We need an overhead gantry for door factories: two carriages on one bridge that lift doors and wood panels off a stack and lay them on a conveyor, each doing its own job at the same time. Today two people carry every board. We're a small firm and build to order, about twelve a year, each for a different plant, so it has to go up with a few fitters and a hired crane and be repaired with parts the customer can get.

Boards run from doors of 2,040 x 626 mm up to panels of 2,440 x 1,000 mm, 100 kg at most per carriage. Both carriages work along the same line. The near one needs 5 m of travel and takes boards between 0.2 and 2.0 m above the floor; the far one needs 4 m, between 0.4 and 2.1 m. The near one should move a board 2.5 m, and the far one 1 m, every 8 seconds, ten hours a day, in wood dust. Everything has to fit a bay 14 m long, 4 m wide and 6.5 m high, including a place for the operator at the near end and something that reads the labels on the near stack. It stands on the existing slab, so keep it under 5.5 t.

The plant supplies the control cabinet, the fence, and 400 V three-phase at 20 kW; don't count on compressed air. An emergency stop must not drop a board. A fitter must be able to change a wheel without craning a carriage off, and to work safely under a raised head. We have an ordinary fabrication and machine shop with cutting, bending, welding, turning, milling, printing and painting, and the usual outside suppliers for castings, forgings, mouldings, gears, profiles, coatings and drive components.

**Design reasoning**

**Loads and times**

I allow 95 kg for a gripper, 155 kg for a mast and 420 kg for a carriage. With 100 kg of board that is 770 kg, and I size for 800 kg. At 2 m/s with 0.65 s ramps, 2.5 m takes 2.5/2 + 0.65 = 1.9 s. Out and back takes 3.8 s, which leaves 4.2 s for the vertical moves. The lift gets 1 m/s with 0.3 s ramps.

**Two carriages on one line**

A single beam would put each mast beside it. At 250 mm offset, 800 kg twists the beam with 2.0 kN m, and masts on opposite sides would not share a line. I use two beams with both masts in the gap. The near carriage rolls on the beams' inner sides, the far one on their outer sides. Their tracks and belts can therefore overlap, although the carriages cannot pass.

Each beam is 200 x 400 x 6 mm S355 tube, butt-welded from two 6 m lengths. Take both loaded carriages as one load at midspan, 7.85 kN a beam over 11.28 m between posts. With I = 1.48 x 10^8 mm4 that gives 22.1 kN m, 30 MPa and 7.6 mm of sag. The beam's own 0.76 kN/m adds 16 MPa and 5 mm. That makes 46 MPa against a yield stress of 355 MPa, and the suction bars' 40 mm of spring takes up the sag. A 10 mm wall would add roughly 0.8 t to the pair for stiffness I don't need.

The posts are welded I-sections with their 360 mm depth along the bridge. Two drives at peak push with 8.8 kN, or 2.2 kN a post, which moves a 3.13 m cantilever 0.75 mm.

**Rolling on flat bar**

Profile rails would need long machined seats on welded beams. Bright-drawn bar, 100 x 20 mm, welded under each beam and standing 45 mm out, gives three running faces instead. Each carriage has four 125 mm steel wheels on top, four rollers below and four on the edges.

The lower rollers matter in a full-torque stop. At 4.39 kN / 800 kg = 5.5 m/s2, the low mast and board take about 3.6 kN off one axle over the far carriage's 960 mm wheelbase. With the weight taken at the mast, the front axle carries only 7.85 x 375/960 = 3.1 kN, so it would lift.

Each wheel axle sits in an open slot in its cheek. With the nut off, wheel and axle slide out along the track.

**Travel drive**

A rack drive would put motor and gearbox on the carriage and leave long racks in the dust. I keep the motor on the bridge. It turns a 40 mm cross shaft with two 32-tooth HTD 14M pulleys, and a belt on each side keeps the carriage square.

- Force needed: 800 x 2/0.65 = 2.46 kN. Peak available: 33 N m x 10 x 0.95 / 0.0713 m = 4.4 kN.
- Over an 8 s cycle with four ramps, the root mean square force is 2.46 x sqrt(2.6/8) = 1.40 kN against 1.46 kN rated. Friction comes on top, but the empty return is lighter.
- Peak shaft torque is 313 N m, or 25 MPa in the plain section. On the far shaft each belt pulls with 4.4 kN at rest and up to 6.6 kN at peak torque, 57 mm outside the bearing, which adds up to 60 MPa of bending.

The idlers have the same 32 grooves as the pulleys, so both belt runs stay parallel. Jack screws set 2.2 kN a run.

**Mast and lift**

A telescopic mast would save height but needs a second set of guides. The bay has the height, so each mast is one piece, 2,920 mm long and 240 mm square. It is two folded 4 mm channels joined by pads that carry size 30 rails. The runner blocks stay on the carriage, 460 mm apart. In a full-torque stop the near mast, at its lowest, puts about 4.6 kN m on them, or 5.5 kN on each lower block against a rating of 38.7 kN.

A rack and pinion lifts the mast, with no belt to break. The near mast is the heavier, 380 kg with its neck and a board. Holding it takes 3.73 kN and accelerating it 5.0 kN; I allow 6 kN for rotor, chain and friction. The drive gives 15 x 10 x 0.95 / 0.030 = 4.75 kN rated and 12 kN peak. Its brake holds 32 x 10 / 0.030 = 10.7 kN.

Both masts travel 2,100 mm. A 160 mm neck under the near one lets it reach the low stacks, so both masts use the same parts. For service a 16 mm lock pin goes through the stop bar into a mast window.

**Holding boards of any size**

Clamps need free edges, which a stack doesn't offer. Round suction cups would need valves for those off the board. I use four foam-faced suction bars per gripper, each with 24 cells. A cell breathes through a 2 mm throttle, so an uncovered one leaks little. A 2.2 kW side channel blower on each carriage tolerates that leak and needs no compressed air.

A large panel covers all 96 cells: 0.229 m2 x 20 kPa = 4.6 kN. A 626 mm door centred under the mast covers 48: 0.114 m2 x 17.5 kPa = 2.0 kN, with the pressure still an estimate. Raising 100 kg needs 1.31 kN. Each bar has 40 mm of sprung travel and can tilt to suit the board.

**Making twelve a year**

Patterns and moulds don't pay here. The frames, carriages and masts are sawn sections and laser-cut S235 or S355, some folded, then welded and painted. Rail and rack seats are milled after welding, because welding moves them. Wheels, axles and idlers are turned; the idlers' grooves are milled. The pinions are hobbed 42CrMo4, hardened. The gripper uses extruded aluminium, with acetal guides for its stainless plungers.

Gearmotors, belts, pulleys, rails, racks, bearings, chains, blowers and sensors are bought.

**Cables and hoses**

The cabinet plugs into fourteen couplers on the near frame. The carriages' leads run inside the beams, then through a travel chain in a trough on top: the near carriage's on the rear beam, the far one's on the front beam. A second chain takes three vacuum hoses and the sensor leads down each mast. The operator's desk stands at the near end, and a separate post carries two label scanners beside the near stack.

**Putting it up**

1. Anchor the end frames and bolt on the rear beam.
2. Put in the near cross shaft, then the front beam, then the far shaft.
3. Run each carriage onto the open end of its tracks. Fit and tension the belts.
4. Fit the lift drives, raise the masts from below into their blocks, then fit stop plates and pinions.
5. Add blowers, chains, hoses and grippers, then the desk and scanner post. Test brakes, stops and grip.

**Check against the brief**

- Bay of 14 x 4 x 6.5 m: met. About 12.65 m long with the desk, 3.45 m wide with the scanner post, 5.71 m high with a mast at its top stop. The operator has the remaining 1.35 m of length to stand in.
- Mass: estimated at 4.12 t, possibly about 4.7 t once everything is weighed. Below 5.5 t either way; to be weighed.
- Travel: met for each carriage by itself, 6.02 m and 4.62 m between buffers. Missed if both need their full 5 m and 4 m at once: the masts stay at least 2.05 m apart, which leaves the two 7.6 m to share. The missing 1.4 m would take the operator's place. Question to the buyer: may one carriage wait for the other?
- Board heights: met, 0.145 to 2.245 m near (asked: 0.2 to 2.0 m) and 0.305 to 2.405 m far (0.4 to 2.1 m).
- Cycle: met by calculation only while the near carriage's four vertical moves average 0.65 m or less: 4 x (0.65 + 0.3) = 3.8 s, with 0.4 s left to grip and release. Longer ones miss 8 s unless they overlap with the travel, as in the model's 7 s work cycle. So the controller must overlap them, once the board clears the stack, and raise the mast no higher than stack and conveyor require: four full lifts alone take 4 x (1.8 + 0.3) = 8.4 s. The far carriage's 1 m is too short to reach 2 m/s; at the same acceleration, out and back take 4 x sqrt(1 x 0.65/2) = 2.3 s, so it meets 8 s while its four vertical moves average 1.0 m or less (5.2 s). The travel motors have little thermal margin: friction and rotor inertia must be added to the 1.40 kN before release, and the result tested.
- 100 kg on the smallest door: 2.0 kN against 1.31 kN. Sideways, at full travel acceleration, the foam needs a friction coefficient of 0.30, and 0.54 in a full-torque stop. To be tested. Vacuum on wood asks for a factor of 2, not 1.5: with all four bars spaced evenly within the door's 2,040 mm, 64 cells give 2.7 kN, only just twice 1.31 kN, so the pressure must be measured. The 0.54 becomes 0.33, or 0.41 when an overlapped lift takes its 1.31 kN at the same moment.
- Power: the six motors add up to 20.0 kW and the 24 V supply about 0.5 kW more. They don't all peak together; to be measured. The controller must delay any ramp that would pass 20 kW; whether overlapped moves then still fit into 8 s is to be timed.
- Emergency stop: not yet met. The blowers run on while the drives lose torque and the brakes close, but the far mast, sinking with a board, would brake at up to (10.7 - 3.43)/0.35 = 21 m/s2 and load the grip with 3.1 kN, against 2.0 kN on the smallest door. So the drives must ramp down first; to be tested. A power failure does release a board, so the fence must keep people out.
- Erection and repair: site joints are bolted, the heaviest lift is a bridge beam of about 1 t, and drives, belts, bearings and rollers are catalogue parts. To be proved on the first site.
- Wheel change: met by the slots, once the corner is packed up under its bumper, which stands 1 mm above the track.
- Work under a raised head: not yet met. The lock pin is safe only if the mast is first lowered until a window's upper edge rests on it. The windows are 205 mm high, so a mast left hanging could drop up to 189 mm onto the pin. A close round hole in the strip between two windows must hold the pin instead.
- Dust: wipers, seals, sweeping fingers and 5 micron filters are fitted; life to be tested.
- Ten hours a day: not shown. That is 4,500 cycles a day, and the fatigue of the bridge's, carriages' and masts' welds must be worked out before release.

Two weak spots remain. The end buffers absorb 2 x 600 J, enough for 800 kg at 1.4 m/s (784 J) but not at 2 m/s (1,600 J), so the slow-down switches must work. Likewise the two buffers between the carriages take 2,300 J, not the 3,200 J of a meeting at 2 m/s each. Slow-down switches and gap sensor must be doubled and tied to the safety controller. The near cheek's welded joint is estimated at 225 MPa in a buffer hit, the full yield stress of S235 at 20 mm thickness; I want strain gauges there on the first machine. Before that it needs more section and weld, to be worked out.

Not yet in the model below:

- Holding up release: bar spacing, stop ramp, pin hole, fence, doubled sensors, cheek joint, weld fatigue, the travel motors' thermal load, the buyer's answer.
- Can follow: power limit.

design.py (build123d, millimetres) builds the pieces and their assembly, and ends with product, the parts list, where each made piece names the folder of its shop programs. Its other words: bodies: what moves as one, the first standing still; joins: how the copies of a body hold; joints: a tree, each at 0 in the pose drawn; stops: copies that meet at the end of a range; loops: pins that close a linkage; couples: gears, screws, belts and cables; springs: their two ends; cables: drawn only; order: each copy with the way it comes from, and how far; show: about six seconds of the product at work; stands: false if it is held, hung or bolted down; mounted: what a wall, door or bench holds; yearly: how many are made in a year; spec: the ratings, loads, sizes and flows of such a product; drives: what moves each axis; tools: tool points with their payload. Part 1 of 5:

FILE: design.py
"""Overhead gantry with two carriages that moves doors and wood panels by vacuum.

x runs across the bridge, y along it from the operator's end, z up.
"""
import math
from collections import defaultdict
from functools import cache

from build123d import *


# ---- Bridge
SPAN = 12000
HALF = SPAN / 2  # each beam is two lengths, butt-welded
BEAM_W, BEAM_H, BEAM_T, BEAM_R = 200, 400, 6, 12
BEAM_X, BEAM_TOP = 470, 3550
BEAM_LOW, BEAM_Z = BEAM_TOP - BEAM_H, BEAM_TOP - BEAM_H / 2
INNER_X, OUTER_X = BEAM_X - BEAM_W / 2, BEAM_X + BEAM_W / 2
CAP_T = 5
SLING_HOLES, SLING_Z, SLING_D = (4350, 7980), 3475, 32
CABLE_HOLE, CABLE_IN_Y, CABLE_IN_Z, CABLE_OUT_Y = 60, 250, 3450, 330  # the leads enter and leave clear of the cross shafts
BUSH = (56, 68, 2, 10)  # cable bush: bore, flange, its thickness, length
DOUBLER = (260, 170, 20)  # tapped plates inside the beams' ends
TRACK_W, TRACK_T, TRACK_OUT = 100, 20, 45  # bright-drawn flat bar, h11; the tracks stand 45 out from the beams
TRACK_LOW = BEAM_LOW - TRACK_T
TRACK_END = 4500  # length of the bar that lies over a post
PACKER_W = TRACK_W - TRACK_OUT
END_PLATE_T, END_NOTCH, END_WINDOW = 10, (275, 185, 95), (105, 80)
END_BOLT_X, END_BOLT_Z = 350, (-150, 0, 150)
END_HOLES = [(300, -10), (300, -160), (145, -15), (52, -125), (52, -175)]
LUG = (40, 20, 340)
TROUGH_L, TROUGH_H, TROUGH_T = 1900, 52, 2
TROUGH_SCREWS, TROUGH_SCREW_X, TROUGH_CABLE = (200, 1700), 76, 1830
GLIDE_RAIL, GLIDE_X, GLIDE_ACCESS = (30, 50, 2), 81, 12  # these carry a travel chain's upper run beyond its anchor

# ---- End frames
POST_D, POST_W, FLANGE_T, WEB_T = 360, 200, 10, 6
BASE, BASE_T, ANCHOR_PITCH = 450, 25, 370
HEAD_T = 20
HEAD_LOW = TRACK_LOW - HEAD_T
POST_L = HEAD_LOW - BASE_T
HEAD_BOLT_X, HEAD_BOLT_Y, DOWEL_Y, DOWEL_D = 72, (40, 170, 300, 620), 235, 16
STIFFENER_Z, STIFFENER_T = 1715, 15
RUNG, RUNG_Z = (80, 160, 4), (400, 1490, 1960, 2930)
BOX_RUNG = (*RUNG[:2], 6)  # its wall is tapped
RUNG_L = 2 * BEAM_X - WEB_T
VENT = 6.5  # in tubes that are welded shut
KNEE_BAR, KNEE_STRUT, KNEE_ANGLE, KNEE_REACH = (60, 100, 4), (60, 80, 4), 30, 620
GUSSET = (280, 550, 12)

# ---- Travel drive; u is the distance from the face of the beam that a carriage runs beside
SHAFT_D, SHAFT_Z, SHAFT_END, SHAFT_HOLE, SHAFT_CHAMFER = 40, 3255, 140, 70, 0.5
FLANGE_BEARING_UNIT_A = 130  # side of the flange
FLANGE_BEARING_UNIT_W = 100  # hub diameter at the flange
FLANGE_BEARING_UNIT_E = 102  # bolt spacing
FLANGE_BEARING_UNIT_HOLE = 16  # bolt hole
FLANGE_BEARING_UNIT_G = 16  # flange thickness
FLANGE_BEARING_UNIT_HUB = 36  # height of the housing
FLANGE_BEARING_UNIT_I = 21  # height of the bearing's middle
FLANGE_BEARING_UNIT_BORE = 40  # shaft diameter
FLANGE_BEARING_UNIT_SEAT = 80  # ball seat of the insert
FLANGE_BEARING_UNIT_B = 49.2  # inner ring's length
FLANGE_BEARING_UNIT_SHORT = 19  # inner ring from the middle to its short end
FLANGE_BEARING_UNIT_BO = 21  # insert's outer ring width
FLANGE_BEARING_UNIT_RIM = 51.8  # inner ring's outside
FLANGE_BEARING_UNIT_GRUB = 8  # two grub screws, 120 degrees apart
FLANGE_BEARING_UNIT_KEY = 4  # hexagon key for them
FLANGE_BEARING_UNIT_END = 8  # grub screws from the long end
BOLT_SQUARE = FLANGE_BEARING_UNIT_E  # UCF208 flanged bearing, and the gearbox's flange
SHAFT_THREAD = 22  # for the end washers that keep each gearbox on its shaft, and the near shaft in its bearing
KEY = (12, 8, 50, 5)  # DIN 6885 A: width, height, length, depth in the shaft
BELT_PITCH, BELT_W, BELT_U = 14, 40, 78  # HTD 14M
BELT_BACK, BELT_LAND, BELT_TOOTH = 3.9, 1.4, (8.6, 3.2, 6)  # tooth: root, tip, height; its flanks are drawn straight
PULLEY_TEETH, PULLEY_W, PULLEY_FLANGE, PULLEY_RECESS = 32, 54, (154, 3), 100  # stock pulley 32-14M-40
GROOVE_R, GROOVE_DEPTH, GROOVE_FLARE, GROOVE_TIP = 4.75, 6.3, 6, 1.6  # HTD 14M
TAPER_BUSH = (85.5, 79.2, 45)  # size 2517: large end, small end, length
PITCH_R = PULLEY_TEETH * BELT_PITCH / (2 * math.pi)
PULLEY_R = PITCH_R - BELT_LAND
PULLEY_U = BELT_U - PULLEY_W / 2
KEY_U = PULLEY_U + PULLEY_W - TAPER_BUSH[2] / 2
IDLER_FACE, IDLER_FLANGE, IDLER_LEAD_IN = 44, (150, 4), (4, 1)  # width of the teeth; a flange's bevel for the belt's edge: high, deep
IDLER_W = IDLER_FACE + 2 * IDLER_FLANGE[1]
IDLER_FLANGE_BORE, IDLER_CHAMFER = 96, 0.5
IDLER_SPIGOT = IDLER_FLANGE_BORE - 0.2
IDLER_SCREW_R, IDLER_SCREW_COUNT, IDLER_THREAD, IDLER_COUNTERSINK = 56, 6, 10, 9  # ISO 10642 M4 screws hold each flange
IDLER_CHEEK_T, IDLER_GAP, IDLER_BACK, IDLER_FRONT, IDLER_SLOT = 10, 56, 110, 90, 30
IDLER_FOOT_T, IDLER_BOLTS, IDLER_BOLT_U, IDLER_CLEAR, JACK_PITCH = 12, (-90, -20, 60), 21, 2, 96
STOP_BLOCK, STOP_NOTCH, STOP_HOLE, STOP_RIB = (140, 145, 20), (52, 104, 46), (100, 100), (130, 64, 15)  # the belt runs through its notch
# Cellular polyurethane buffers: diameter, length, M12 stud. They give three quarters of their length. Each pair takes 800 kg at 1.4 m/s, 70 % of full speed
TRAVEL_BUFFER, CARRIAGE_BUFFER = (80, 120, 18), (100, 150, 12)
VANE_LEADS, VANE_WIDTHS, VANE_OVERRUN = (450, 50), (30, 54), 110  # the slow-down switch and the final one see a vane this far before the buffer
VANE_T, VANE_TOP, SWITCH_GAP = 6, 3370, 2
BUFFER = (40, 30, 20)  # diameter, height, M8 stud
LANTERN_D, LANTERN_T, LANTERN_L, LANTERN_BASE_T, LANTERN_END_T = 194, 5, 166, 10, 20
LANTERN_BOLTS, LANTERN_SLOT, LANTERN_SLOT_R = (224, 140), (56, 16, 70), 6.5
TORQUE_ARM_T, TORQUE_REACH, TORQUE_EYE = 20, 115, 64  # the gearbox rides on its shaft, and two rubber bushes take its torque
TORQUE_BUSH, TORQUE_GAP = (12.2, 20, 32), 6  # bore, sleeve, outside
BEVEL_D, BEVEL_L, BEVEL_NECK = 190, 140, 154  # right-angle gearbox
TRAVEL_MOTOR, LIFT_MOTOR, GEAR_RATIO = (116, 338), (142, 460), 10  # flange, length

# ---- Running gear
WHEEL_D, WHEEL_W, WHEEL_U, WHEEL_BORE = 125, 34, 8, 45
WHEEL_Z = BEAM_LOW + WHEEL_D / 2
BEARING = (25, 52, 20.6, 33.6)  # 3205-2RS: bore, outside, width, inner ring
BEARING_U, BEARING_SEAT = 15, BEARING[1] - 0.025  # N7
COVER, COVER_RECESS, COVER_SCREW_R, COVER_THREAD = (80, 2), 84, 33, 8  # holds the outer ring against its shoulder
CHEEK_U, CHEEK_T, CHEEK_W, CHEEK_TOP = 110, 20, 200, 3265
AXLE_D, AXLE_SHOULDER, AXLE_SEAT, AXLE_END_U, AXLE_RELIEF, AXLE_THREAD = 38, 32, 24, 159, 5, 22
AXLE_FITS, AXLE_SEAT_END = (AXLE_SEAT - 0.02, BEARING[0] - 0.01, 16.4), CHEEK_U + CHEEK_T - AXLE_RELIEF  # in the cheek, in the bearing, the thread's relief
IDLER_AXLE_D, SLEEVE = BEARING[0] - 0.02, (BEARING[0] + 0.1, (IDLER_GAP - BEARING[2]) / 2)
# Eccentric track rollers with polyurethane tyres: tyre, width, stud, its length, eccentric collar, its length, the wall that takes it, the nut's flats
UNDER_ROLLER, SIDE_ROLLER = (72, 29, 24, 49, 28, 22, 25, 36), (47, 24, 20, 40, 24, 18, 20, 30)
TYRE_T, ROLLER_SQUEEZE = 6, 0.3  # the eccentrics, 1 either way, press the tyres on, and these take up what the tracks stray
ROLLER_BAR, ROLLER_BAR_Y, SIDE_ROLLER_Y = 60, (-35, 82), 52
SOCKET_WAY = 52  # room for the socket that tightens an under roller's nut
UNDER_Z = TRACK_LOW + ROLLER_SQUEEZE - UNDER_ROLLER[0] / 2
SIDE_U = TRACK_OUT - ROLLER_SQUEEZE + SIDE_ROLLER[0] / 2
JAW, JAW_SCREWS = (64, 6 * BELT_PITCH, 15), (52, 3 * BELT_PITCH)
BUMPER_U, BUMPER_Z, BUMPER_T, SWEEP_U, SWEEP_GAP = (6, 142), (3210, 3290), 15, 42, 1  # it passes under the belt's sagging upper run, and its finger sweeps chips off the track
SWITCH_ARM, SWITCH_ARM_Y, SWITCH_ARM_TOP, SWITCH_ARM_SCREWS = (164, 50, 15), -102, 3455, 30
SWITCH_U, SWITCH_L = (18, 42), 100  # slow-down and final limit, from a beam's inner face
FRAME_TUBE, FRAME_TOP, FRAME_HOLE, FRAME_HOLES = (60, 120, 4), 3105, 60, (235, 330, 425, 520)
SIDE_CAP_T = CHEEK_T  # a cap at each end leads a side tube's whole section into the cheek's edge
SPACER, SPACER_L, SPACER_Y = (40, 30), 85, 80  # two solid bars carry each near cheek, one of them at a cross wall

# ---- Carriage tower
WALL_X, WALL_T, WALL_TOP = 190, 10, 3560
WALL_OUT = WALL_X + WALL_T
WALL_FRONT, WALL_HEEL, WALL_TAIL, REAR_WALL_Y, CROSS_WALL_T = -690, 605, 1050, 420, 8
WALL_WINDOWS, WALL_TAIL_LOW = [(-310, 3265, 290, 200), (270, 3270, 210, 210)], 3390
DIAPHRAGM, DIAPHRAGM_Y, DIAPHRAGM_HOLE = (335, 6), 142, 160  # these box the walls in before and behind the mast
BUFFER_ARM, BUFFER_ARM_L, BUFFER_ARM_Z, BUFFER_PLATE = (80, 80, 4), 250, 3440, (100, 100, 12)  # where the two carriages meet
GAP_SENSOR_AT, GAP_SENSOR_SCREWS = (160, 3280), 76
FRONT_WHEEL = -585
BLOCK_Z, GUIDE_PLATE, GUIDE_LOW = (3010, 3470), (130, 580, 20), 2950
GUIDE_SEAT, GUIDE_BOLT_Y, GUIDE_BOLT_Z = 3, 36, (3140, 3260, 3380)
SHIM = (300, 120, 1)  # picked from 0.5 to 1.5 to suit the welded tower and mast
STOP_BAR, STOP_BAR_Y, STOP_BAR_TOP, STOP_SWITCH_X = (40, 30), -160, 3550, 102
LIFT_SWITCH_Z, LIFT_SWITCH_L = STOP_BAR_TOP - STOP_BAR[1] / 2, 72
LOCK_PIN, LOCK_HANDLE, LOCK_HOLE = (16, 95), (50, 23, 20), 16.5  # for service it goes through the stop bar into a window of the mast
LOCK_X, LOCK_PARK_X = 45, -135
DECK_W, DECK_Y, DECK_T = 620, (262, 1100), 6
DECK_TOP = WALL_TOP + DECK_T
SHELF_Z, SHELF_T, SHELF_W, SHELF_END = 3440, 10, 250, 295
ARM_Y, ARM_W, ARM_T, ARM_R, ARM_LOW, ARM_END, ARM_SCREWS = -600, 140, 10, 16, 3485, 565, (80, 3510)
BOX, BOX_LUGS, BOX_Z = (300, 150, 100), (330, 100), 3460
CONNECTOR_PLATE, CONNECTOR_T = (380, 140, 110), 3  # on the near frame's top rung: length, back, shelf
COUPLER, COUPLER_COLUMNS, COUPLER_ROWS = (25, 27, 30), (25, 70, 115, 160), (42, 84)  # M23 couplers: thread, body, reach each way
EARTH_RUNG, EARTH_WALL, EARTH_MAST = ((-230, 230, 290), 50), ((-120, 0, 120), 3430), (160, 45)  # M6 earth screws
FILTER, FILTER_AT, FILTER_FEET = (200, 240), (-195, 335, 3720), (280, 50)
VALVE, VALVE_X, VALVE_FEET = (90, 100, 200), 245, 124
BLOWER_D, BLOWER_L, BLOWER_AXIS, BLOWER_RIBS = 400, 430, 215, 22
BLOWER_FEET_X, BLOWER_FEET_Y, BLOWER_FOOT_T, BLOWER_PORT = (95, 265), 142, 5, (210, -215, 130)
BLOWER_STAND = (60, 120, 4)
MOUNT = (40, 30, 23)  # rubber mount: diameter, height, M8 studs

# ---- Mast; z counts from its foot
MAST, MAST_L, MAST_T, MAST_GAP = 240, 2920, 4, 16
WINDOW, WINDOW_PITCH, WINDOW_TOP, WINDOWS = (190, 205, 15), 285, 252, 9
SIDE_HOLE, SIDE_HOLE_DROPS, SIDE_BOLT_DROP, SIDE_HOLE_IN = 16, (275, 790), 455, 65  # down from the top, and in from the windows' face
PAD, PAD_SHOULDER, PAD_STOCK = (40, 10), 3, 15  # seats and shoulders are milled on the welded mast
PAD_JOINT = 1505  # a rail's pad is two lengths, one for each set-up on the mill's table
RAIL_X = MAST / 2 + PAD[1]
RAIL_W, RAIL_H, RAIL_WAIST, RAIL_PITCH, RAIL_L, RAIL_START, RAIL_SINK = 28, 26, 20.5, 80, 2680, 165, 12  # size 30 profile rail
RAIL_HOLES = [20 + k * RAIL_PITCH for k in range(RAIL_L // RAIL_PITCH + 1)]
BLOCK_H, BLOCK_W, BLOCK_BODY, BLOCK_FLANGE, BLOCK_L, BLOCK_HOLES = 42, 90, 58, 16, (70, 97.4), (72, 52)
MODULE, PINION_TEETH, PINION_W, PINION_BORE, BACKLASH = 3, 20, 40, 28, 0.15  # straight teeth
PINION_R, PINION_Y, PINION_Z = MODULE * PINION_TEETH / 2, 156, 3520
PINION_KEY = (8, 7, 36, 4)  # DIN 6885 A, two opposite each other
MESH_SLOT = 3  # the gearbox slides this far to set the backlash
RACK, RACK_TEETH, RACK_START, RACK_SINK = 29, 238, 660, 8.5
RACK_PITCH = math.pi * MODULE
RACK_L, RACK_BACK = RACK_TEETH * RACK_PITCH, PINION_Y - PINION_R + MODULE - RACK
RACK_HOLES, RACK_HOLE_Y = [(k - 8.5) * 125 for k in range(18)], 9
GEAR_BOX, GEAR_NOSE, GEAR_BOLTS, LAY_RISE, MOTOR_RISE = (170, 350, 120), (80, 28), (120, 110), 87, 180
GEAR_RADII = (66, 21, 70, 22)  # output wheel, layshaft pinion, layshaft wheel, motor pinion
FOOT_PLATE, FOOT_BOLTS = (420, 300, 15), (320, 220)
FOOT_POST, FOOT_POST_X, FOOT_POST_THREAD, COUNTERSINK = (40, 60, 130), 181, 24, 22.4
STOP_PLATE, STOP_BOLTS, STOP_LUG = (220, 140, 12), (150, 50), (160, 48, 30)
STOP_BOLT_Z = MAST_L - 90
TOP_FOOT = GUIDE_LOW - FOOT_POST[2] - BUFFER[1]  # the foot's height at each end of the lift
MAST_VANE, LIFT_LEAD = (20, STOP_PLATE[2], 180), 150  # the lift switch sees one vane 150 before the top, and the other 245 before the bottom
MAST_VANE_Z = (LIFT_SWITCH_Z - TOP_FOOT + LIFT_LEAD - MAST_VANE[2], MAST_L - STOP_PLATE[1] - 1 - MAST_VANE[2])
LOW_FOOT = STOP_BAR_TOP + BUFFER[1] + STOP_LUG[2] - MAST_L

# ---- Energy chains
LIFT_CHAIN, LIFT_CHAIN_Y, LIFT_LEGS = (220, 60, 90), -350, (-65, 245)  # width, height, pitch
TRAVEL_CHAIN = (185, 50, 70)
CHAIN_END, CHAIN_SCREW_Y, LINK_T, BAR, LIFT_BAR, END_LINK_PLATE = 70, 90, 6, (20, 4), (30, 4), (40, 8)
LINK_STOPS, LINK_SHOULDER, LINK_STUD, LINK_PLAY = (35, 1), 6, 16, 0.2  # a link's shoulders meet the next one's at these angles, forward and back
LIFT_LINKS, LEG_LINKS = 36, 18  # in a lift chain, and the lowest of them, which never reach its loop
CHAIN_GUIDE, CHAIN_GUIDE_T, TIE, TIE_DROP = (234, 90), 4, (350, 30, 4), 105
CHAIN_FOOT_T = 8
HOSE, HOSE_Y, HOSE_STRETCH = (40, 32), (-60, -10, 40), 1
MANIFOLD, MANIFOLD_SCREWS, MANIFOLD_THREAD = (60, 220), ((-21, -93), (21, 75)), (13, 10.5)
SIDE_PORTS, MANIFOLD_BOLTS = (-85, -35), (20, 85)
PORT, PORT_PITCH, PORT_CORE, PORT_DEPTH, PORT_DRILLED, PORT_WAY = 26.44, 1.814, 24.6, 12.5, 15.5, 20  # G3/4
MAIN_PORT, MAIN_PITCH, MAIN_CORE, MAIN_DEPTH = 41.91, 2.309, 39.5, 20  # G1 1/4, toward the valve
MAIN_HOSE, MAIN_WAY, MAIN_FLATS, MAIN_TAIL_THREAD = (48, 38), 33, 50, 16
TAIL_HEX, TAIL_L = (36, 12), 50

# ---- Gripper; z counts from the top of the carriers
NECK, NECK_H = (200, 200, 5), 160
CARRIER, CARRIER_L = (50, 100), 680
CARRIER_COUNTERSINK, CARRIER_SINK = 20.5, 1.3  # the heads lie this much under the face, so that the screws fill their slot nuts
SPINE_W, SPINE_H, SPINE_L, SPINE_Y, SLOT_PITCH, SPINE_CAP_T = 40, 120, 2600, 320, 40, 5
SLOT = [(4.1, 0), (4.1, 4.3), (9, 4.3), (9, 7), (4.5, 12.3)]  # half of a standard 8 mm T-slot: across, deep
SLOT_NUT_L, END_THREAD = 22, 14
BAR_X = (-1080, -720, -80, 540)
BAR_W, BAR_H, BAR_L, BAR_WALL, BAR_ROOF, BAR_HEAD, BAR_CAP, BAR_SCREWS = 120, 50, 940, 4, 14, 60, 10, 106
BAR_TOP, BAR_TRAVEL = -300, 40
FOAM_T, CELL, CELL_PITCH, CELLS, THROTTLE = 20, (42, 58, 8), (54, 70), 12, 2  # all 96 throttles are 300 mm2, the narrowest place in the line 800
GUIDE, PLUNGER_D, PLUNGER_PITCH, PLUNGER_COLLAR, PLUNGER_STUD = (100, 37, 110), 16, 60, 20, 13
GUIDE_BORE, GUIDE_LAND, GUIDE_RELIEF = 16.5, 20, 21  # the plungers bear in short lands, so that a bar tilts 1.4 degrees on a sloping board
PLUNGER_RELIEF, PLUNGER_THREAD, TOMMY = 2.5, 17, (6, 12)
PLUNGER_Y = SPINE_Y + SPINE_W / 2 + GUIDE[1] / 2
SPINE_Z = -CARRIER[1] - SPINE_H / 2
SPRING_L = SPINE_Z - GUIDE[2] / 2 - BAR_TOP
PLUNGER_L = SPRING_L + GUIDE[2]
SPRING_D, SPRING_WIRE, SPRING_COILS, SPRING_FREE = 25.6, 1.8, 12, 115

# ---- Operator desk; x counts from its left side
DESK_X, STAND_T, DESK_FOOT, DESK_FOOT_AT = -1880, BASE_T, (520, 380), (240, -400)
ANCHOR_HOLE = 15  # for M12 anchors
DESK_SIDE = [(-235, STAND_T), (-575, STAND_T), (-575, 45), (-370, 500), (-345, 900), (-255, 900)]
DESK_H, DESK_T, DESK_INSIDE, STRIP_T, STRIPS = 900, 5, 60, 4, {"Low": 490, "High": 260, "Back": 865}
DESK_TOP, DESK_TOP_AT = (630, 240, 6), (305, -320)
DESK_NECK, DESK_NECK_AT, DESK_NECK_L, DESK_WAY = (70, 70, 3), (35, -305), 210, (62, 46)
PANEL, PANEL_TILT, PANEL_SEAT, PANEL_SCREWS = (500, 60, 410), 13, (260, 70, 6), (110, 36, 175)
KEYBOARD, KEYBOARD_X, KEYBOARD_SCREWS = (460, 200, 18), 315, 300
HANDLE, HANDLE_AT = (20, 2), (-445, 822)

# ---- Scanner post beside the near stack
SCANNER_POST_W, SCANNER_POST_AT, SCANNER_POST_H = 80, (-2055, 385), 2735
POST_FOOT, POST_FOOT_AT = (190, 340), (45, 10)
BOOM, BOOM_L, BOOM_Z = (40, 60), 900, 2510
BOOM_PLATE_T, BOOM_SCREWS = 5, [(-20, 0), (20, -100), (80, 0), (170, 0)]
SCANNERS_Y, LAMP_Y, SCANNER_BOX_Z = (370, 720), 915, 2410

# ---- What differs between the two carriages, as they stand. head, track and stop count from the drive's own end of the bridge, idler from the cross shaft, and shaft across the bridge from its middle;
# eye is where the stack sensor looks down between two bars
SIDES = {
    "Near": dict(y=1280, foot=1955, face=INNER_X, out=-1, drive=1, rear_wheel=500, cheek_low=3045, head=1000, track=8160, idler=7854,
                 stop=305, shaft=(-368, 734), troughs=(0, 1900, 3800, 5700), anchor=3600, loop=135, bend=200, dip=45, chain_z=3740,
                 guide_top=4160, blower=(-300, 874, 0), stand=BLOWER_STAND[1], neck=NECK_H, eye=-880, buffer_arm=(810, 1)),
    "Far": dict(y=9280, foot=2740, face=OUTER_X, out=1, drive=-1, rear_wheel=375, cheek_low=2985, head=660, track=6920, idler=6622,
                stop=605, shaft=(-700, 900), troughs=(4400, 6300, 8200, 10100), anchor=8000, loop=6648, bend=175, dip=9.5, chain_z=3648,
                guide_top=4060, blower=(310, 760, 180), stand=0, neck=0, eye=440, buffer_arm=(-570, -1)),
}

# ---- Standard threads and fasteners
PITCH = {4: 0.7, 5: 0.8, 6: 1, 8: 1.25, 10: 1.5, 12: 1.75, 14: 2, 16: 2, 20: 2.5}
CLEAR = {4: 4.5, 5: 5.5, 6: 6.6, 8: 9, 10: 11, 12: 13.5, 14: 15.5, 16: 17.5, 20: 22}
CAP_HEAD = {4: (7, 3), 5: (8.5, 4), 6: (10, 5), 8: (13, 6), 10: (16, 8), 12: (18, 10), 14: (21, 12)}  # head, key
HEXAGON = {8: (13, 5.3, 6.8), 10: (16, 6.4, 8.4), 12: (18, 7.5, 10.8), 16: (24, 10, 14.8), 20: (30, 12.5, 18)}  # flats, head, nut
X, Y, Z = Vector(1, 0, 0), Vector(0, 1, 0), Vector(0, 0, 1)
STAND = (Align.CENTER, Align.CENTER, Align.MIN)
CUT = Mode.SUBTRACT


# ======== Features that many pieces have; each works on the piece that is being built
def block(x0, x1, y0, y1, z0, z1, mode=Mode.ADD):
    with Locations(((x0 + x1) / 2, (y0 + y1) / 2, (z0 + z1) / 2)):
        Box(abs(x1 - x0), abs(y1 - y0), abs(z1 - z0), mode=mode)


def pegs(d, starts, way, length, mode=Mode.ADD):
    with Locations(*[Plane(start, z_dir=way).location for start in starts]):
        Cylinder(d / 2, length, align=STAND, mode=mode)


def holes(d, mouths, way, depth):
    pegs(d, mouths, way, depth, CUT)


def drill_point(d, at, way, angle=118):
    with Locations(Plane(at, z_dir=way).location):
        Cone(d / 2, 0, d / 2 / math.tan(math.radians(angle / 2)), align=STAND, mode=CUT)


def blind_threads(m, mouths, way, depth):
    holes(m, mouths, way, depth)
    holes(m - PITCH[m], mouths, way, depth + 3 * PITCH[m])


def circles(d, centres):
    with Locations(*centres):
        Circle(d / 2, mode=CUT)


def corners(w, h, x=0, y=0):
    return [(x + a * w / 2, y + b * h / 2) for a in (-1, 1) for b in (-1, 1)]


def outline(points):
    with BuildSketch() as sketch:
        with BuildLine():
            Polyline(*points, close=True)
        make_face()
    return sketch.sketch


def turned(profile):
    """A round piece about z, from its half section (radius, z)."""
    with BuildPart() as piece:
        revolve(Plane.XZ * outline(profile), Axis.Z)
    return piece.part


def ring(bore, outside, z0, z1):
    return turned([(bore / 2, z0), (outside / 2, z0), (outside / 2, z1), (bore / 2, z1)])


def hollow_section(w, h, wall):
    with BuildSketch() as section:
        RectangleRounded(w, h, 2 * wall)
        RectangleRounded(w - 2 * wall, h - 2 * wall, wall, mode=CUT)
    return section.sketch


def tube(section, length):
    with BuildPart() as piece:
        extrude(hollow_section(*section), length)
    return piece.part


def flat_bar(w, h, length):
    with BuildPart() as piece:
        Box(w, h, length, align=STAND)
    return piece.part


def channel(width, leg, t, length, r=None):
    """Sheet bent to a U, with an inside radius of one thickness unless r is given: web on z = 0, length along x."""
    r = r or t
    with BuildPart() as piece:
        with BuildSketch(Plane.YZ):
            RectangleRounded(width, 2 * leg + 8 * t, r + t, align=(Align.CENTER, Align.MIN))
            with Locations((0, t)):
                RectangleRounded(width - 2 * t, 2 * leg + 6 * t, r, align=(Align.CENTER, Align.MIN), mode=CUT)
            Rectangle(width, leg, align=(Align.CENTER, Align.MIN), mode=Mode.INTERSECT)
        extrude(amount=length)
    return piece.part


def hexagon(flats, z, height, mode=Mode.ADD):
    with BuildSketch(Plane.XY.offset(z)) as section:
        RegularPolygon(flats / 2, 6, major_radius=False)
    extrude(section.sketch, height, mode=mode)


def keyway(width, length, centre, floor, way=X):
    """A seat for a round-ended key in a shaft along z, open toward way."""
    with BuildSketch(Plane(way * floor + Z * centre, x_dir=Z, z_dir=way)) as seat:
        SlotOverall(length, width)
    extrude(seat.sketch, width, mode=CUT)


def hub_depth(bore, key):
    return bore / 2 + key[1] - key[3] + 0.3


# ======== Bridge
def trough_side(side):
    return SIDES[side]["drive"]  # the chain lies on the beam that the lift motor points to


def trough_places(beam):
    return [y for side in SIDES if trough_side(side) == beam for y in SIDES[side]["troughs"]]


def chain_feed(side):
    return SIDES[side]["anchor"] - TROUGH_SCREWS[1] + TROUGH_CABLE


def beam_half(beam, start):
    """beam: -1 the front one, 1 the rear one; start: where this length begins along the bridge."""
    near, top = start == 0, BEAM_H / 2
    shaft = SHAFT_END if near else HALF - SHAFT_END
    here = lambda places: [y - start for y in places if start < y < start + HALF]
    with BuildPart() as half:
        extrude(Plane.XZ * hollow_section(BEAM_W, BEAM_H, BEAM_T), HALF, dir=Y)
        holes(SHAFT_HOLE, [(-BEAM_W / 2, shaft, SHAFT_Z - BEAM_Z)], X, BEAM_W)
        for wall in ((-1, 1) if beam < 0 else (-1,)) if near else (beam,):
            holes(CLEAR[14], [(wall * BEAM_W / 2, y, z) for y, z in corners(BOLT_SQUARE, BOLT_SQUARE, shaft, SHAFT_Z - BEAM_Z)], -wall * X, BEAM_T)
        if near and beam > 0:
            holes(CLEAR[12], [(BEAM_W / 2, shaft + s * TORQUE_REACH, SHAFT_Z - BEAM_Z) for s in (-1, 1)], -X, BEAM_T)
        holes(SLING_D, [(-BEAM_W / 2, y, SLING_Z - BEAM_Z) for y in here(SLING_HOLES)], X, BEAM_W)
        if screws := here([y + s for y in trough_places(beam) for s in TROUGH_SCREWS]):
            holes(6, [(x, y, top) for y in screws for x in (-TROUGH_SCREW_X, TROUGH_SCREW_X)], -Z, BEAM_T)
        if feeds := here([chain_feed(side) for side in SIDES if trough_side(side) == beam]):
            holes(CABLE_HOLE, [(0, y, top) for y in feeds], -Z, BEAM_T)
        if near:
            holes(CABLE_HOLE, [(-beam * BEAM_W / 2, CABLE_IN_Y, CABLE_IN_Z - BEAM_Z)], beam * X, BEAM_T)
        elif beam < 0:
            holes(CLEAR[10], [(-BEAM_W / 2, y, z) for y, z in corners(*LANTERN_BOLTS, shaft, SHAFT_Z - BEAM_Z)], X, BEAM_T)
            holes(CABLE_HOLE, [(-BEAM_W / 2, HALF - CABLE_OUT_Y, SLING_Z - BEAM_Z)], X, BEAM_T)
    return half.part


def make_front_beam_near():
    return beam_half(-1, 0)


def make_front_beam_far():
    return beam_half(-1, HALF)


def make_rear_beam_near():
    return beam_half(1, 0)


def make_rear_beam_far():
    return beam_half(1, HALF)


TORQUE_EYES = [(-TORQUE_REACH, 0), (TORQUE_REACH, 0)]


def make_doubler():
    with BuildPart() as plate:
        with BuildSketch():
            RectangleRounded(*DOUBLER[:2], 10)
            circles(SHAFT_HOLE, [(0, 0)])
            circles(14, corners(BOLT_SQUARE, BOLT_SQUARE))
            circles(10, corners(*LANTERN_BOLTS))
            circles(12, TORQUE_EYES)
        extrude(amount=DOUBLER[2])
    return plate.part


def make_beam_cap():
    with BuildPart() as cap:
        with BuildSketch():
            RectangleRounded(BEAM_W - BEAM_T, BEAM_H - BEAM_T, BEAM_R - BEAM_T / 2)
        extrude(amount=CAP_T)
    return cap.part


def post_seat(width, length):
    """A flat bar under a beam, tapped for a post's bolts; its inner edge lies 45 from the beam's middle."""
    x = HEAD_BOLT_X - (BEAM_W / 2 - PACKER_W) - width / 2
    with BuildPart() as bar:
        Box(width, TRACK_T, length, align=STAND)
        holes(16, [(x, TRACK_T / 2, z) for z in HEAD_BOLT_Y], -Y, TRACK_T)
        if width == TRACK_W:
            holes(DOWEL_D, [(x, TRACK_T / 2, DOWEL_Y)], -Y, TRACK_T)
    return bar.part


def make_post_track():
    return post_seat(TRACK_W, TRACK_END)


def make_near_packer():
    return post_seat(PACKER_W, SIDES["Near"]["head"])


def make_far_packer():
    return post_seat(PACKER_W, SIDES["Far"]["head"])


def idler_track(side):
    size = SIDES[side]
    with BuildPart() as bar:
        Box(TRACK_W, TRACK_T, size["track"] - TRACK_END, align=STAND)
        idler = SHAFT_END + size["idler"] - TRACK_END
        holes(12, [(TRACK_W / 2 - TRACK_OUT + IDLER_BOLT_U, TRACK_T / 2, idler - w) for w in IDLER_BOLTS], -Y, TRACK_T)
    return bar.part


def make_inner_track():
    return idler_track("Near")


def make_outer_track():
    return idler_track("Far")


def make_end_lug():
    with BuildPart() as lug:
        Box(*LUG)
        holes(10, [(0, LUG[1] / 2, z) for z in END_BOLT_Z], -Y, LUG[1])
    return lug.part


def make_end_plate():
    w, h, (mouth, floor, depth) = INNER_X - 1, BEAM_H / 2, END_NOTCH
    with BuildPart() as plate:
        with BuildSketch():
            Polygon((-w, -h), (w, -h), (w, h), (mouth, h), (floor, h - depth), (-floor, h - depth), (-mouth, h), (-w, h), align=None)
            RectangleRounded(*END_WINDOW, 10, mode=CUT)
            circles(CLEAR[10], [(s * END_BOLT_X, z) for s in (-1, 1) for z in END_BOLT_Z])
            circles(CLEAR[12], [(s * x, z) for s in (-1, 1) for x, z in END_HOLES])
        extrude(amount=END_PLATE_T)
    return plate.part


def make_trough():
    with BuildPart() as trough:
        add(channel(BEAM_W, TROUGH_H, TROUGH_T, TROUGH_L))
        holes(CLEAR[6], [(x, s * TROUGH_SCREW_X, 0) for x in TROUGH_SCREWS for s in (-1, 1)], Z, TROUGH_T)
        holes(CABLE_HOLE, [(TROUGH_CABLE, 0, 0)], Z, TROUGH_T)
    return trough.part


def make_glide_rail():
    (w, h, t), x = GLIDE_RAIL, TROUGH_SCREW_X - GLIDE_X
    with BuildPart() as rail:
        with BuildSketch():
            Rectangle(w, h)
            Rectangle(w - 2 * t, h - 2 * t, mode=CUT)
        extrude(amount=TROUGH_L)
        holes(CLEAR[6], [(x, -h / 2, z) for z in TROUGH_SCREWS], Y, t)
        holes(GLIDE_ACCESS, [(x, h / 2, z) for z in TROUGH_SCREWS], -Y, t)
    return rail.part


# ======== End frames
def make_post_flange():
    return flat_bar(POST_W, FLANGE_T, POST_L)


def make_post_web():
    with BuildPart() as web:
        Box(POST_D - 2 * FLANGE_T, POST_L, WEB_T, align=(Align.CENTER, Align.MIN, Align.MIN))
    return web.part


def make_stiffener():
    w, h = (POST_W - WEB_T) / 2, POST_D / 2 - FLANGE_T
    with BuildPart() as plate:
        with BuildSketch():
            Polygon((0, 15 - h), (15, -h), (w, -h), (w, h), (15, h), (0, h - 15), align=None)
            circles(CABLE_HOLE, [(w / 2, 100)])
        extrude(amount=STIFFENER_T)
    return plate.part


def make_base_plate():
    with BuildPart() as plate:
        with BuildSketch():
            RectangleRounded(BASE, BASE, 15)
            circles(CLEAR[20] + 4, corners(ANCHOR_PITCH, ANCHOR_PITCH))
        extrude(amount=BASE_T)
    return plate.part


def head_plate(side):
    with BuildPart() as plate:
        with BuildSketch():
            Rectangle(POST_W, SIDES[side]["head"], align=(Align.CENTER, Align.MIN))
            circles(CLEAR[16], [(s * HEAD_BOLT_X, y) for s in (-1, 1) for y in HEAD_BOLT_Y])
            circles(DOWEL_D, [(s * HEAD_BOLT_X, DOWEL_Y) for s in (-1, 1)])
        extrude(amount=HEAD_T)
    return plate.part


def make_near_head_plate():
    return head_plate("Near")


def make_far_head_plate():
    return head_plate("Far")


def make_rung():
    with BuildPart() as rung:
        add(tube(RUNG, RUNG_L))
        holes(VENT, [(0, -RUNG[1] / 2, RUNG_L / 2)], Y, RUNG[2])
    return rung.part


def make_box_rung():
    places_ = corners(*BOX_LUGS) + [(x, EARTH_RUNG[1]) for x in EARTH_RUNG[0]]
    with BuildPart() as rung:
        add(tube(BOX_RUNG, RUNG_L))
        holes(6, [(RUNG[0] / 2, y, RUNG_L / 2 + x) for x, y in places_], -X, BOX_RUNG[2])
    return rung.part


CONNECTOR_DROP = CONNECTOR_PLATE[1] - 18 - BOX_LUGS[1] / 2  # from the rung's middle to the shelf's underside
DESK_COUPLERS = [(s * COUPLER_COLUMNS[3], COUPLER_ROWS[1]) for s in (-1, 1)]
POWER_COUPLERS, SIGNAL_COUPLERS = ([(s * x, y) for s in (-1, 1) for x in COUPLER_COLUMNS[:3]] for y in COUPLER_ROWS)


def make_connector_plate():
    """An angle: its shelf lies on z = 0, its back on y = 0."""
    (length, back, shelf), t = CONNECTOR_PLATE, CONNECTOR_T
    with BuildPart() as plate:
        with Locations((-length / 2, shelf, 0)):
            add(channel(2 * shelf, back, t, length))
        block(-length, length, shelf, 3 * shelf, 0, back, CUT)
        holes(COUPLER[0] + 0.5, [(x, y, 0) for x, y in POWER_COUPLERS + SIGNAL_COUPLERS + DESK_COUPLERS], Z, t)
        holes(CLEAR[6], [(x, 0, z) for x, z in corners(*BOX_LUGS, 0, CONNECTOR_DROP)], Y, t)
    return plate.part


def make_knee_bar():
    return tube(KNEE_BAR, KNEE_REACH)


def make_knee_cap():
    with BuildPart() as cap:
        with BuildSketch():
            RectangleRounded(KNEE_BAR[0] - 4, KNEE_BAR[1] - 4, 6)
        extrude(amount=CAP_T)
    return cap.part


STRUT_REACH = KNEE_REACH - 95  # to where the strut's axis meets the knee bar
STRUT_L = STRUT_REACH / math.cos(math.radians(KNEE_ANGLE))


def make_knee_strut():
    low, high = math.radians(KNEE_ANGLE), math.radians(90 - KNEE_ANGLE)
    with BuildPart() as strut:
        extrude(Plane.XY.offset(-100) * hollow_section(KNEE_STRUT[1], KNEE_STRUT[0], KNEE_STRUT[2]), STRUT_L + 200)
        split(bisect_by=Plane((0, 0, 0), z_dir=(-math.sin(low), 0, math.cos(low))))
        split(bisect_by=Plane((0, 0, STRUT_L), z_dir=(-math.sin(high), 0, -math.cos(high))))
    return strut.part


def make_gusset():
    w, h, t = GUSSET
    with BuildPart() as plate:
        extrude(outline([(0, -20), (0, -h), (25, -h), (w, -25), (w, 0), (20, 0)]), t, dir=Z)
    return plate.part


# ======== Travel drive
def gearbox_face(side):
    return OUTER_X + (LANTERN_L if side == "Far" else 0) + TORQUE_GAP + TORQUE_ARM_T


def shaft_keys(side):
    """Where the keys sit across the bridge: two pulleys, then the gearbox."""
    size = SIDES[side]
    return [s * (size["face"] + size["out"] * KEY_U) for s in (-1, 1)] + [gearbox_face(side) + BEVEL_L / 2]


def cross_shaft(side):
    start, end = SIDES[side]["shaft"]
    with BuildPart() as shaft:
        pegs(SHAFT_D, [(0, 0, start)], Z, end - start)
        chamfer(shaft.edges().filter_by(GeomType.CIRCLE), SHAFT_CHAMFER)
        for z in shaft_keys(side):
            keyway(KEY[0], KEY[2], z, SHAFT_D / 2 - KEY[3])
        blind_threads(10, [(0, 0, end)], -Z, SHAFT_THREAD)
        if side == "Near":
            blind_threads(10, [(0, 0, start)], Z, SHAFT_THREAD)
    return shaft.part


def make_near_shaft():
    return cross_shaft("Near")


def make_far_shaft():
    return cross_shaft("Far")


COVER_SCREWS = [(COVER_SCREW_R * math.cos(a), COVER_SCREW_R * math.sin(a)) for k in range(3) for a in [2 * math.pi * k / 3]]


def on_bearing(rim, floor):
    """A wheel with this rim (radius, z), a bearing seat whose shoulder lies at floor, and a tapped recess for the cover."""
    seat, face = BEARING_SEAT / 2, floor + BEARING[2]
    with BuildPart() as wheel:
        add(turned([(WHEEL_BORE / 2, rim[0][1]), *rim, (COVER_RECESS / 2, rim[-1][1]), (COVER_RECESS / 2, face), (seat + 1, face), (seat, face - 1), (seat, floor), (WHEEL_BORE / 2, floor)]))
        blind_threads(4, [(x, y, face) for x, y in COVER_SCREWS], -Z, COVER_THREAD)
    return wheel.part


def make_bearing_cover():
    with BuildPart() as cover:
        with BuildSketch():
            Circle(COVER[0] / 2)
            circles(WHEEL_BORE, [(0, 0)])
            circles(CLEAR[4], COVER_SCREWS)
        extrude(amount=COVER[1])
    return cover.part


def pulley_section():
    """The HTD 14M teeth of drive pulleys and idlers, with a groove on +x."""
    centre, flare = PULLEY_R - GROOVE_DEPTH + GROOVE_R, math.radians(GROOVE_FLARE)
    foot = Vector(centre - GROOVE_R * math.sin(flare), GROOVE_R * math.cos(flare))
    mouth = foot + Vector(math.cos(flare), math.sin(flare)) * GROOVE_DEPTH
    with BuildSketch() as groove:
        with BuildLine():
            ThreePointArc(foot, (centre - GROOVE_R, 0), (foot.X, -foot.Y))
            Polyline((foot.X, -foot.Y), (mouth.X, -mouth.Y), mouth, foot)
        make_face()
    with BuildSketch() as teeth:
        Circle(PULLEY_R)
        with PolarLocations(0, PULLEY_TEETH):
            add(groove.sketch, mode=CUT)
        fillet([v for v in teeth.vertices() if math.hypot(v.X, v.Y) > PULLEY_R - 0.01], GROOVE_TIP)
    return teeth.sketch


IDLER_SCREWS = [(place.position.X, place.position.Y) for place in PolarLocations(IDLER_SCREW_R, IDLER_SCREW_COUNT)]


def make_idler():
    """The return pulley. A spigot at each side centres a flange."""
    r, half, c = IDLER_SPIGOT / 2, IDLER_W / 2, IDLER_CHAMFER
    with BuildPart() as idler:
        extrude(pulley_section(), IDLER_FACE / 2, both=True)
        holes(IDLER_SPIGOT, [(0, 0, half)], -Z, IDLER_W)
        add(on_bearing([(r - c, -half), (r, c - half), (r, half - c), (r - c, half)], -BEARING[2] / 2))
        for s in (-1, 1):
            blind_threads(4, [(x, y, s * IDLER_FACE / 2) for x, y in IDLER_SCREWS], -s * Z, IDLER_THREAD)
    return idler.part


def make_idler_flange():
    """The side toward the belt lies on z = 0."""
    (d, t), (high, deep), r, c = IDLER_FLANGE, IDLER_LEAD_IN, IDLER_FLANGE_BORE / 2, IDLER_CHAMFER
    with BuildPart() as flange:
        add(turned([(r, c), (r + c, 0), (d / 2 - high, 0), (d / 2, deep), (d / 2, t - c), (d / 2 - c, t), (r, t)]))
        with Locations(*[(x, y, t) for x, y in IDLER_SCREWS]):
            CounterSinkHole(CLEAR[4] / 2, IDLER_COUNTERSINK / 2, counter_sink_angle=90)
    return flange.part


IDLER_AXLE_L, AXLE_CENTRE = JACK_PITCH + 24, 4


def make_idler_axle():
    r, half = IDLER_AXLE_D / 2, IDLER_AXLE_L / 2
    with BuildPart() as axle:
        add(turned([(0, -half), (r - 1, -half), (r, 1 - half), (r, half - 1), (r - 1, half), (0, half)]))
        holes(8, [(r, 0, s * JACK_PITCH / 2) for s in (-1, 1)], -X, 2 * r)
        drill_point(AXLE_CENTRE, (0, 0, half), -Z, 60)  # for the tailstock
    return axle.part


def make_idler_sleeve():
    return ring(SLEEVE[0], AXLE_SHOULDER, 0, SLEEVE[1])


IDLER_FLOOR = BEAM_LOW + IDLER_FOOT_T
IDLER_RISE = SHAFT_Z - IDLER_FLOOR


def make_idler_foot():
    """x: out from the beam; y: toward the carriage."""
    wide, back, front = BELT_U + IDLER_GAP / 2 + IDLER_CHEEK_T + 10, -IDLER_BACK - 20, IDLER_FRONT + STOP_BLOCK[2] + 6
    with BuildPart() as foot:
        with BuildSketch():
            Polygon((IDLER_CLEAR, back), (wide, back), (wide, front), (IDLER_CLEAR, front), align=None)
            circles(CLEAR[12], [(IDLER_BOLT_U, w) for w in IDLER_BOLTS])
        extrude(amount=IDLER_FOOT_T)
    return foot.part


def make_idler_cheek():
    with BuildPart() as cheek:
        with BuildSketch():
            Polygon((-IDLER_BACK, -IDLER_RISE), (IDLER_FRONT, -IDLER_RISE), (IDLER_FRONT, 30), (20, 80), (-40, 80), (-IDLER_BACK, 30), align=None)
            SlotCenterToCenter(IDLER_SLOT, BEARING[0] + 0.3, mode=CUT)
        extrude(amount=IDLER_CHEEK_T)
    return cheek.part


def make_jack_plate():
    with BuildPart() as plate:
        with BuildSketch():
            RectangleRounded(IDLER_AXLE_L, 50, 5)
            circles(CLEAR[8], [(s * JACK_PITCH / 2, 0) for s in (-1, 1)])
        extrude(amount=IDLER_CHEEK_T)
    return plate.part


def make_stop_block():
    """x: out from the beam; y: up from the track."""
    (w, h, t), (near, far, notch) = STOP_BLOCK, STOP_NOTCH
    with BuildPart() as stop:
        with BuildSketch():
            Polygon((0, 0), (near, 0), (near, notch), (far, notch), (far, 0), (far + 16, 0), (w, notch), (w, h), (0, h), align=None)
            circles(12, [STOP_HOLE])
        extrude(amount=t)
    return stop.part


def make_stop_rib():
    w, length, t = STOP_RIB
    with BuildPart() as rib:
        extrude(outline([(0, 0), (w, 0), (w, 12), (20, length), (0, length)]), t, dir=Z)
    return rib.part

def make_switch_vane():
    """x: out from the beam; at y = 0 the carriage meets its buffers, and it comes from +y."""
    (slow, final), (narrow, wide) = VANE_LEADS, VANE_WIDTHS
    with BuildPart() as vane:
        extrude(outline([(0, -VANE_OVERRUN), (wide, -VANE_OVERRUN), (wide, final), (narrow, final), (narrow, slow), (0, slow)]), VANE_T, dir=Z)
    return vane.part


def make_lantern_base():
    with BuildPart() as plate:
        with BuildSketch():
            RectangleRounded(DOUBLER[0], 206, 15)
            circles(184, [(0, 0)])
            circles(CLEAR[10], corners(*LANTERN_BOLTS))
        extrude(amount=LANTERN_BASE_T)
    return plate.part


def make_lantern_tube():
    length, width, offset = LANTERN_SLOT
    with BuildPart() as lantern:
        with BuildSketch(Plane.XY.offset(LANTERN_BASE_T)):
            Circle(LANTERN_D / 2)
            Circle(LANTERN_D / 2 - LANTERN_T, mode=CUT)
        extrude(amount=LANTERN_L - LANTERN_BASE_T - LANTERN_END_T)
        with BuildSketch(Plane.YZ):  # the belt's two ways
            with Locations((offset, BELT_U), (-offset, BELT_U)):
                RectangleRounded(width, length, LANTERN_SLOT_R)
        extrude(amount=LANTERN_D, mode=CUT)
    return lantern.part


def make_lantern_end():
    with BuildPart() as plate:
        with BuildSketch():
            Circle(100)
            SlotCenterToCenter(2 * TORQUE_REACH, TORQUE_EYE)
            circles(SHAFT_HOLE, [(0, 0)])
            circles(12, TORQUE_EYES)
        extrude(amount=LANTERN_END_T)
    return plate.part


def make_torque_arm():
    with BuildPart() as plate:
        with BuildSketch():
            RectangleRounded(BOLT_SQUARE + 34, BOLT_SQUARE + 34, 17)
            SlotCenterToCenter(2 * TORQUE_REACH, TORQUE_EYE)
            circles(SHAFT_HOLE, [(0, 0)])
            circles(14, corners(BOLT_SQUARE, BOLT_SQUARE))
            circles(TORQUE_BUSH[2], TORQUE_EYES)
        extrude(amount=TORQUE_ARM_T)
    return plate.part


# ======== Running gear
def make_wheel():
    r = WHEEL_D / 2
    return on_bearing([(r - 2, 0), (r, 2), (r, WHEEL_W - 2), (r - 2, WHEEL_W)], BEARING_U - WHEEL_U)


AXLE_STEP_U = WHEEL_U + WHEEL_W + 3


def make_wheel_axle():
    """z is u: bearing seat, body, seat in the cheek, M20 thread."""
    (c, a, root), b = (d / 2 for d in AXLE_FITS), AXLE_D / 2
    shoulder, start = BEARING_U + BEARING[2], AXLE_SEAT_END + AXLE_RELIEF
    with BuildPart() as axle:
        add(turned([(0, BEARING_U), (a - 0.8, BEARING_U), (a, BEARING_U + 0.8), (a, shoulder), (AXLE_SHOULDER / 2, shoulder), (AXLE_SHOULDER / 2, AXLE_STEP_U),
                    (b, AXLE_STEP_U + b - AXLE_SHOULDER / 2), (b, CHEEK_U), (c, CHEEK_U), (c, AXLE_SEAT_END),
                    (root, AXLE_SEAT_END), (root, start), (10, start), (10, AXLE_END_U - 10 + root), (root, AXLE_END_U), (0, AXLE_END_U)]))
        blind_threads(10, [(0, 0, BEARING_U)], Z, AXLE_THREAD)
    return axle.part


def cheek(side, slot=AXLE_SEAT):
    """Its origin is on the wheel's axis, and +x points to the carriage's middle. With its nut off, a wheel's axle slides out of the slot along the track."""
    w, low, top = CHEEK_W / 2, SIDES[side]["cheek_low"] - WHEEL_Z, CHEEK_TOP - WHEEL_Z
    with BuildPart() as plate:
        with BuildSketch():
            Polygon((-w, low), (w, low), (w, top - 12), (w - 12, top), (-w, top), align=None)
            with Locations((w, 0)):
                SlotCenterToCenter(CHEEK_W, slot, mode=CUT)
            circles(SOCKET_WAY, [(0, UNDER_Z - WHEEL_Z)])
        extrude(amount=CHEEK_T)
    return plate.part


def make_near_cheek():
    return cheek("Near")


def make_far_cheek():
    return cheek("Far")


def make_bumper():
    """x is u, y the height over the track."""
    (inner, outer), (low, top) = BUMPER_U, (z - BEAM_LOW for z in BUMPER_Z)
    with BuildPart() as plate:
        extrude(outline([(inner, SWEEP_GAP), (SWEEP_U, SWEEP_GAP), (SWEEP_U, low), (outer, low), (outer, top), (SWEEP_U, top), (inner, low)]), BUMPER_T, dir=Z)
    return plate.part


SWITCH_HOLES = [INNER_X - u - WALL_OUT for u in SWITCH_U]


def make_switch_arm():
    """x: out from the tower's wall; its top is z = 0."""
    length, w, t = SWITCH_ARM
    with BuildPart() as arm:
        block(0, length, -w / 2, w / 2, -t, 0)
        holes(12, [(x, 0, 0) for x in SWITCH_HOLES], -Z, t)
        blind_threads(6, [(0, s * SWITCH_ARM_SCREWS / 2, -t / 2) for s in (-1, 1)], X, END_THREAD)
    return arm.part


SIDE_ROLLER_X = CHEEK_U - ROLLER_BAR / 2 - SIDE_U
UNDER_POCKET, SIDE_POCKET, SIDE_POCKET_X = (SOCKET_WAY + 2, SOCKET_WAY, 25), (56, 44, 12), 17  # for the rollers' nuts


def roller_block(hand):
    """x points at the beam, z toward the middle of the carriage, hand * y up; the origin is on the under roller's axis."""
    half = ROLLER_BAR / 2
    with BuildPart() as bar:
        block(-half, half, -half, half, *ROLLER_BAR_Y)
        with BuildSketch(Plane((-half, 0, 0), x_dir=Z, z_dir=X)):
            RectangleRounded(*UNDER_POCKET)
        extrude(amount=ROLLER_BAR - UNDER_ROLLER[6], mode=CUT)
        with BuildSketch(Plane((SIDE_POCKET_X, -half, SIDE_ROLLER_Y), x_dir=X, z_dir=Y)):
            RectangleRounded(*SIDE_POCKET)
        extrude(amount=ROLLER_BAR - SIDE_ROLLER[6], mode=CUT)
        holes(UNDER_ROLLER[4], [(half, 0, 0)], -X, UNDER_ROLLER[6])
        holes(SIDE_ROLLER[4], [(SIDE_ROLLER_X, half, SIDE_ROLLER_Y)], -Y, SIDE_ROLLER[6])
        if hand < 0:
            mirror(about=Plane.XZ, mode=Mode.REPLACE)
    return bar.part


def make_right_roller_block():
    return roller_block(1)


def make_left_roller_block():
    return roller_block(-1)


def make_fixed_jaw():
    with BuildPart() as jaw:
        Box(JAW[0], JAW[2], JAW[1])
        holes(6, [(x, JAW[2] / 2, z) for x, z in corners(*JAW_SCREWS)], -Y, JAW[2])
    return jaw.part


JAW_GROOVE = (2 * GROOVE_R, GROOVE_DEPTH)


def make_toothed_jaw():
    with BuildPart() as jaw:
        Box(*JAW, align=(Align.CENTER, Align.CENTER, Align.MAX))
        with GridLocations(1, BELT_PITCH, 1, JAW[1] // BELT_PITCH + 1):
            Box(JAW[0], JAW_GROOVE[0], 2 * JAW_GROOVE[1], mode=CUT)
        holes(CLEAR[6], [(x, y, 0) for x, y in corners(*JAW_SCREWS)], -Z, JAW[2])
    return jaw.part


CROSS_TUBE_L = 2 * (OUTER_X + CHEEK_U)
SIDE_TUBE_L = SIDES["Far"]["rear_wheel"] - FRONT_WHEEL - CHEEK_W - 2 * SIDE_CAP_T


def make_cross_tube():
    with BuildPart() as member:
        add(tube(FRAME_TUBE, CROSS_TUBE_L))
        holes(FRAME_HOLE, [(-FRAME_TUBE[0] / 2, 0, CROSS_TUBE_L / 2 + s * x) for s in (-1, 1) for x in FRAME_HOLES], X, FRAME_TUBE[0])
    return member.part


def make_side_tube():
    with BuildPart() as member:
        add(tube(FRAME_TUBE, SIDE_TUBE_L))
        holes(VENT, [(0, FRAME_TUBE[1] / 2, SIDE_TUBE_L / 2)], -Y, FRAME_TUBE[2])
    return member.part


def make_side_tube_cap():
    w, h, wall = FRAME_TUBE
    with BuildPart() as cap:
        with BuildSketch():
            RectangleRounded(w, h, 2 * wall)
        extrude(amount=SIDE_CAP_T)
    return cap.part


def make_cheek_spacer():
    return flat_bar(*SPACER, SPACER_L)


# ======== Carriage tower
SWITCH_ARM_HOLES = [(SWITCH_ARM_Y + s * SWITCH_ARM_SCREWS / 2, SWITCH_ARM_TOP - SWITCH_ARM[2] / 2) for s in (-1, 1)]
GAP_SENSOR_HOLES = [(GAP_SENSOR_AT[0], GAP_SENSOR_AT[1] + s * GAP_SENSOR_SCREWS / 2) for s in (-1, 1)]


def make_tower_wall():
    """x along the bridge from the mast's axis, y the height over the floor."""
    ear = (PINION_Y - GEAR_BOX[0] / 2, PINION_Y + GEAR_BOX[0] / 2, PINION_Z + 80)
    notch = (LIFT_CHAIN_Y - SHELF_W / 2 - 0.5, LIFT_CHAIN_Y + SHELF_W / 2 + 0.5, SHELF_Z - SHELF_T)
    with BuildPart() as wall:
        with BuildSketch():
            Polygon((WALL_FRONT, FRAME_TOP), (WALL_HEEL, FRAME_TOP), (WALL_HEEL, 3300), (WALL_TAIL, WALL_TAIL_LOW), (WALL_TAIL, WALL_TOP),
                    (ear[1], WALL_TOP), (ear[1], ear[2]), (ear[0], ear[2]), (ear[0], WALL_TOP),
                    (notch[1], WALL_TOP), (notch[1], notch[2]), (notch[0], notch[2]), (notch[0], WALL_TOP), (WALL_FRONT, WALL_TOP), align=None)
            with Locations((PINION_Y, PINION_Z - GEAR_NOSE[0] / 2)):  # the gearbox's nose lies on this cradle's floor
                RectangleRounded(GEAR_NOSE[0] + MESH_SLOT, 200, GEAR_NOSE[0] / 2, align=(Align.CENTER, Align.MIN), mode=CUT)
            with Locations(*corners(*GEAR_BOLTS, PINION_Y, PINION_Z)):
                SlotCenterToCenter(MESH_SLOT, CLEAR[10], mode=CUT)
            for y, z, w, h in WALL_WINDOWS + [(0, BLOCK_Z[1], 104, 84)]:
                with Locations((y, z)):
                    RectangleRounded(w, h, 12, mode=CUT)
            circles(56, [(y, z) for y in (FRONT_WHEEL, SIDES["Near"]["rear_wheel"]) for z in (WHEEL_Z, UNDER_Z)])  # for a socket
            circles(CLEAR[6], SWITCH_ARM_HOLES)
            circles(CLEAR[12], [(s * GUIDE_BOLT_Y, z) for s in (-1, 1) for z in GUIDE_BOLT_Z])
            circles(CLEAR[10], [(ARM_Y + s * ARM_SCREWS[0] / 2, ARM_SCREWS[1]) for s in (-1, 1)])
        extrude(amount=WALL_T)
    return wall.part


def make_cross_wall():
    with BuildPart() as wall:
        with BuildSketch():
            with Locations((0, FRAME_TOP)):
                Rectangle(2 * WALL_X, WALL_TOP - FRAME_TOP, align=(Align.CENTER, Align.MIN))
            with Locations((0, FRAME_TOP + 150)):
                RectangleRounded(260, 190, 20, mode=CUT)
            circles(6, corners(*BOX_LUGS, 0, BOX_Z) + [(x, EARTH_WALL[1]) for x in EARTH_WALL[0]] + GAP_SENSOR_HOLES)
        extrude(amount=CROSS_WALL_T)
    return wall.part


def make_diaphragm():
    with BuildPart() as plate:
        with BuildSketch():
            Rectangle(2 * WALL_X, DIAPHRAGM[0])
            circles(DIAPHRAGM_HOLE, [(0, 0)])
        extrude(amount=DIAPHRAGM[1])
    return plate.part


def make_buffer_arm():
    return tube(BUFFER_ARM, BUFFER_ARM_L)
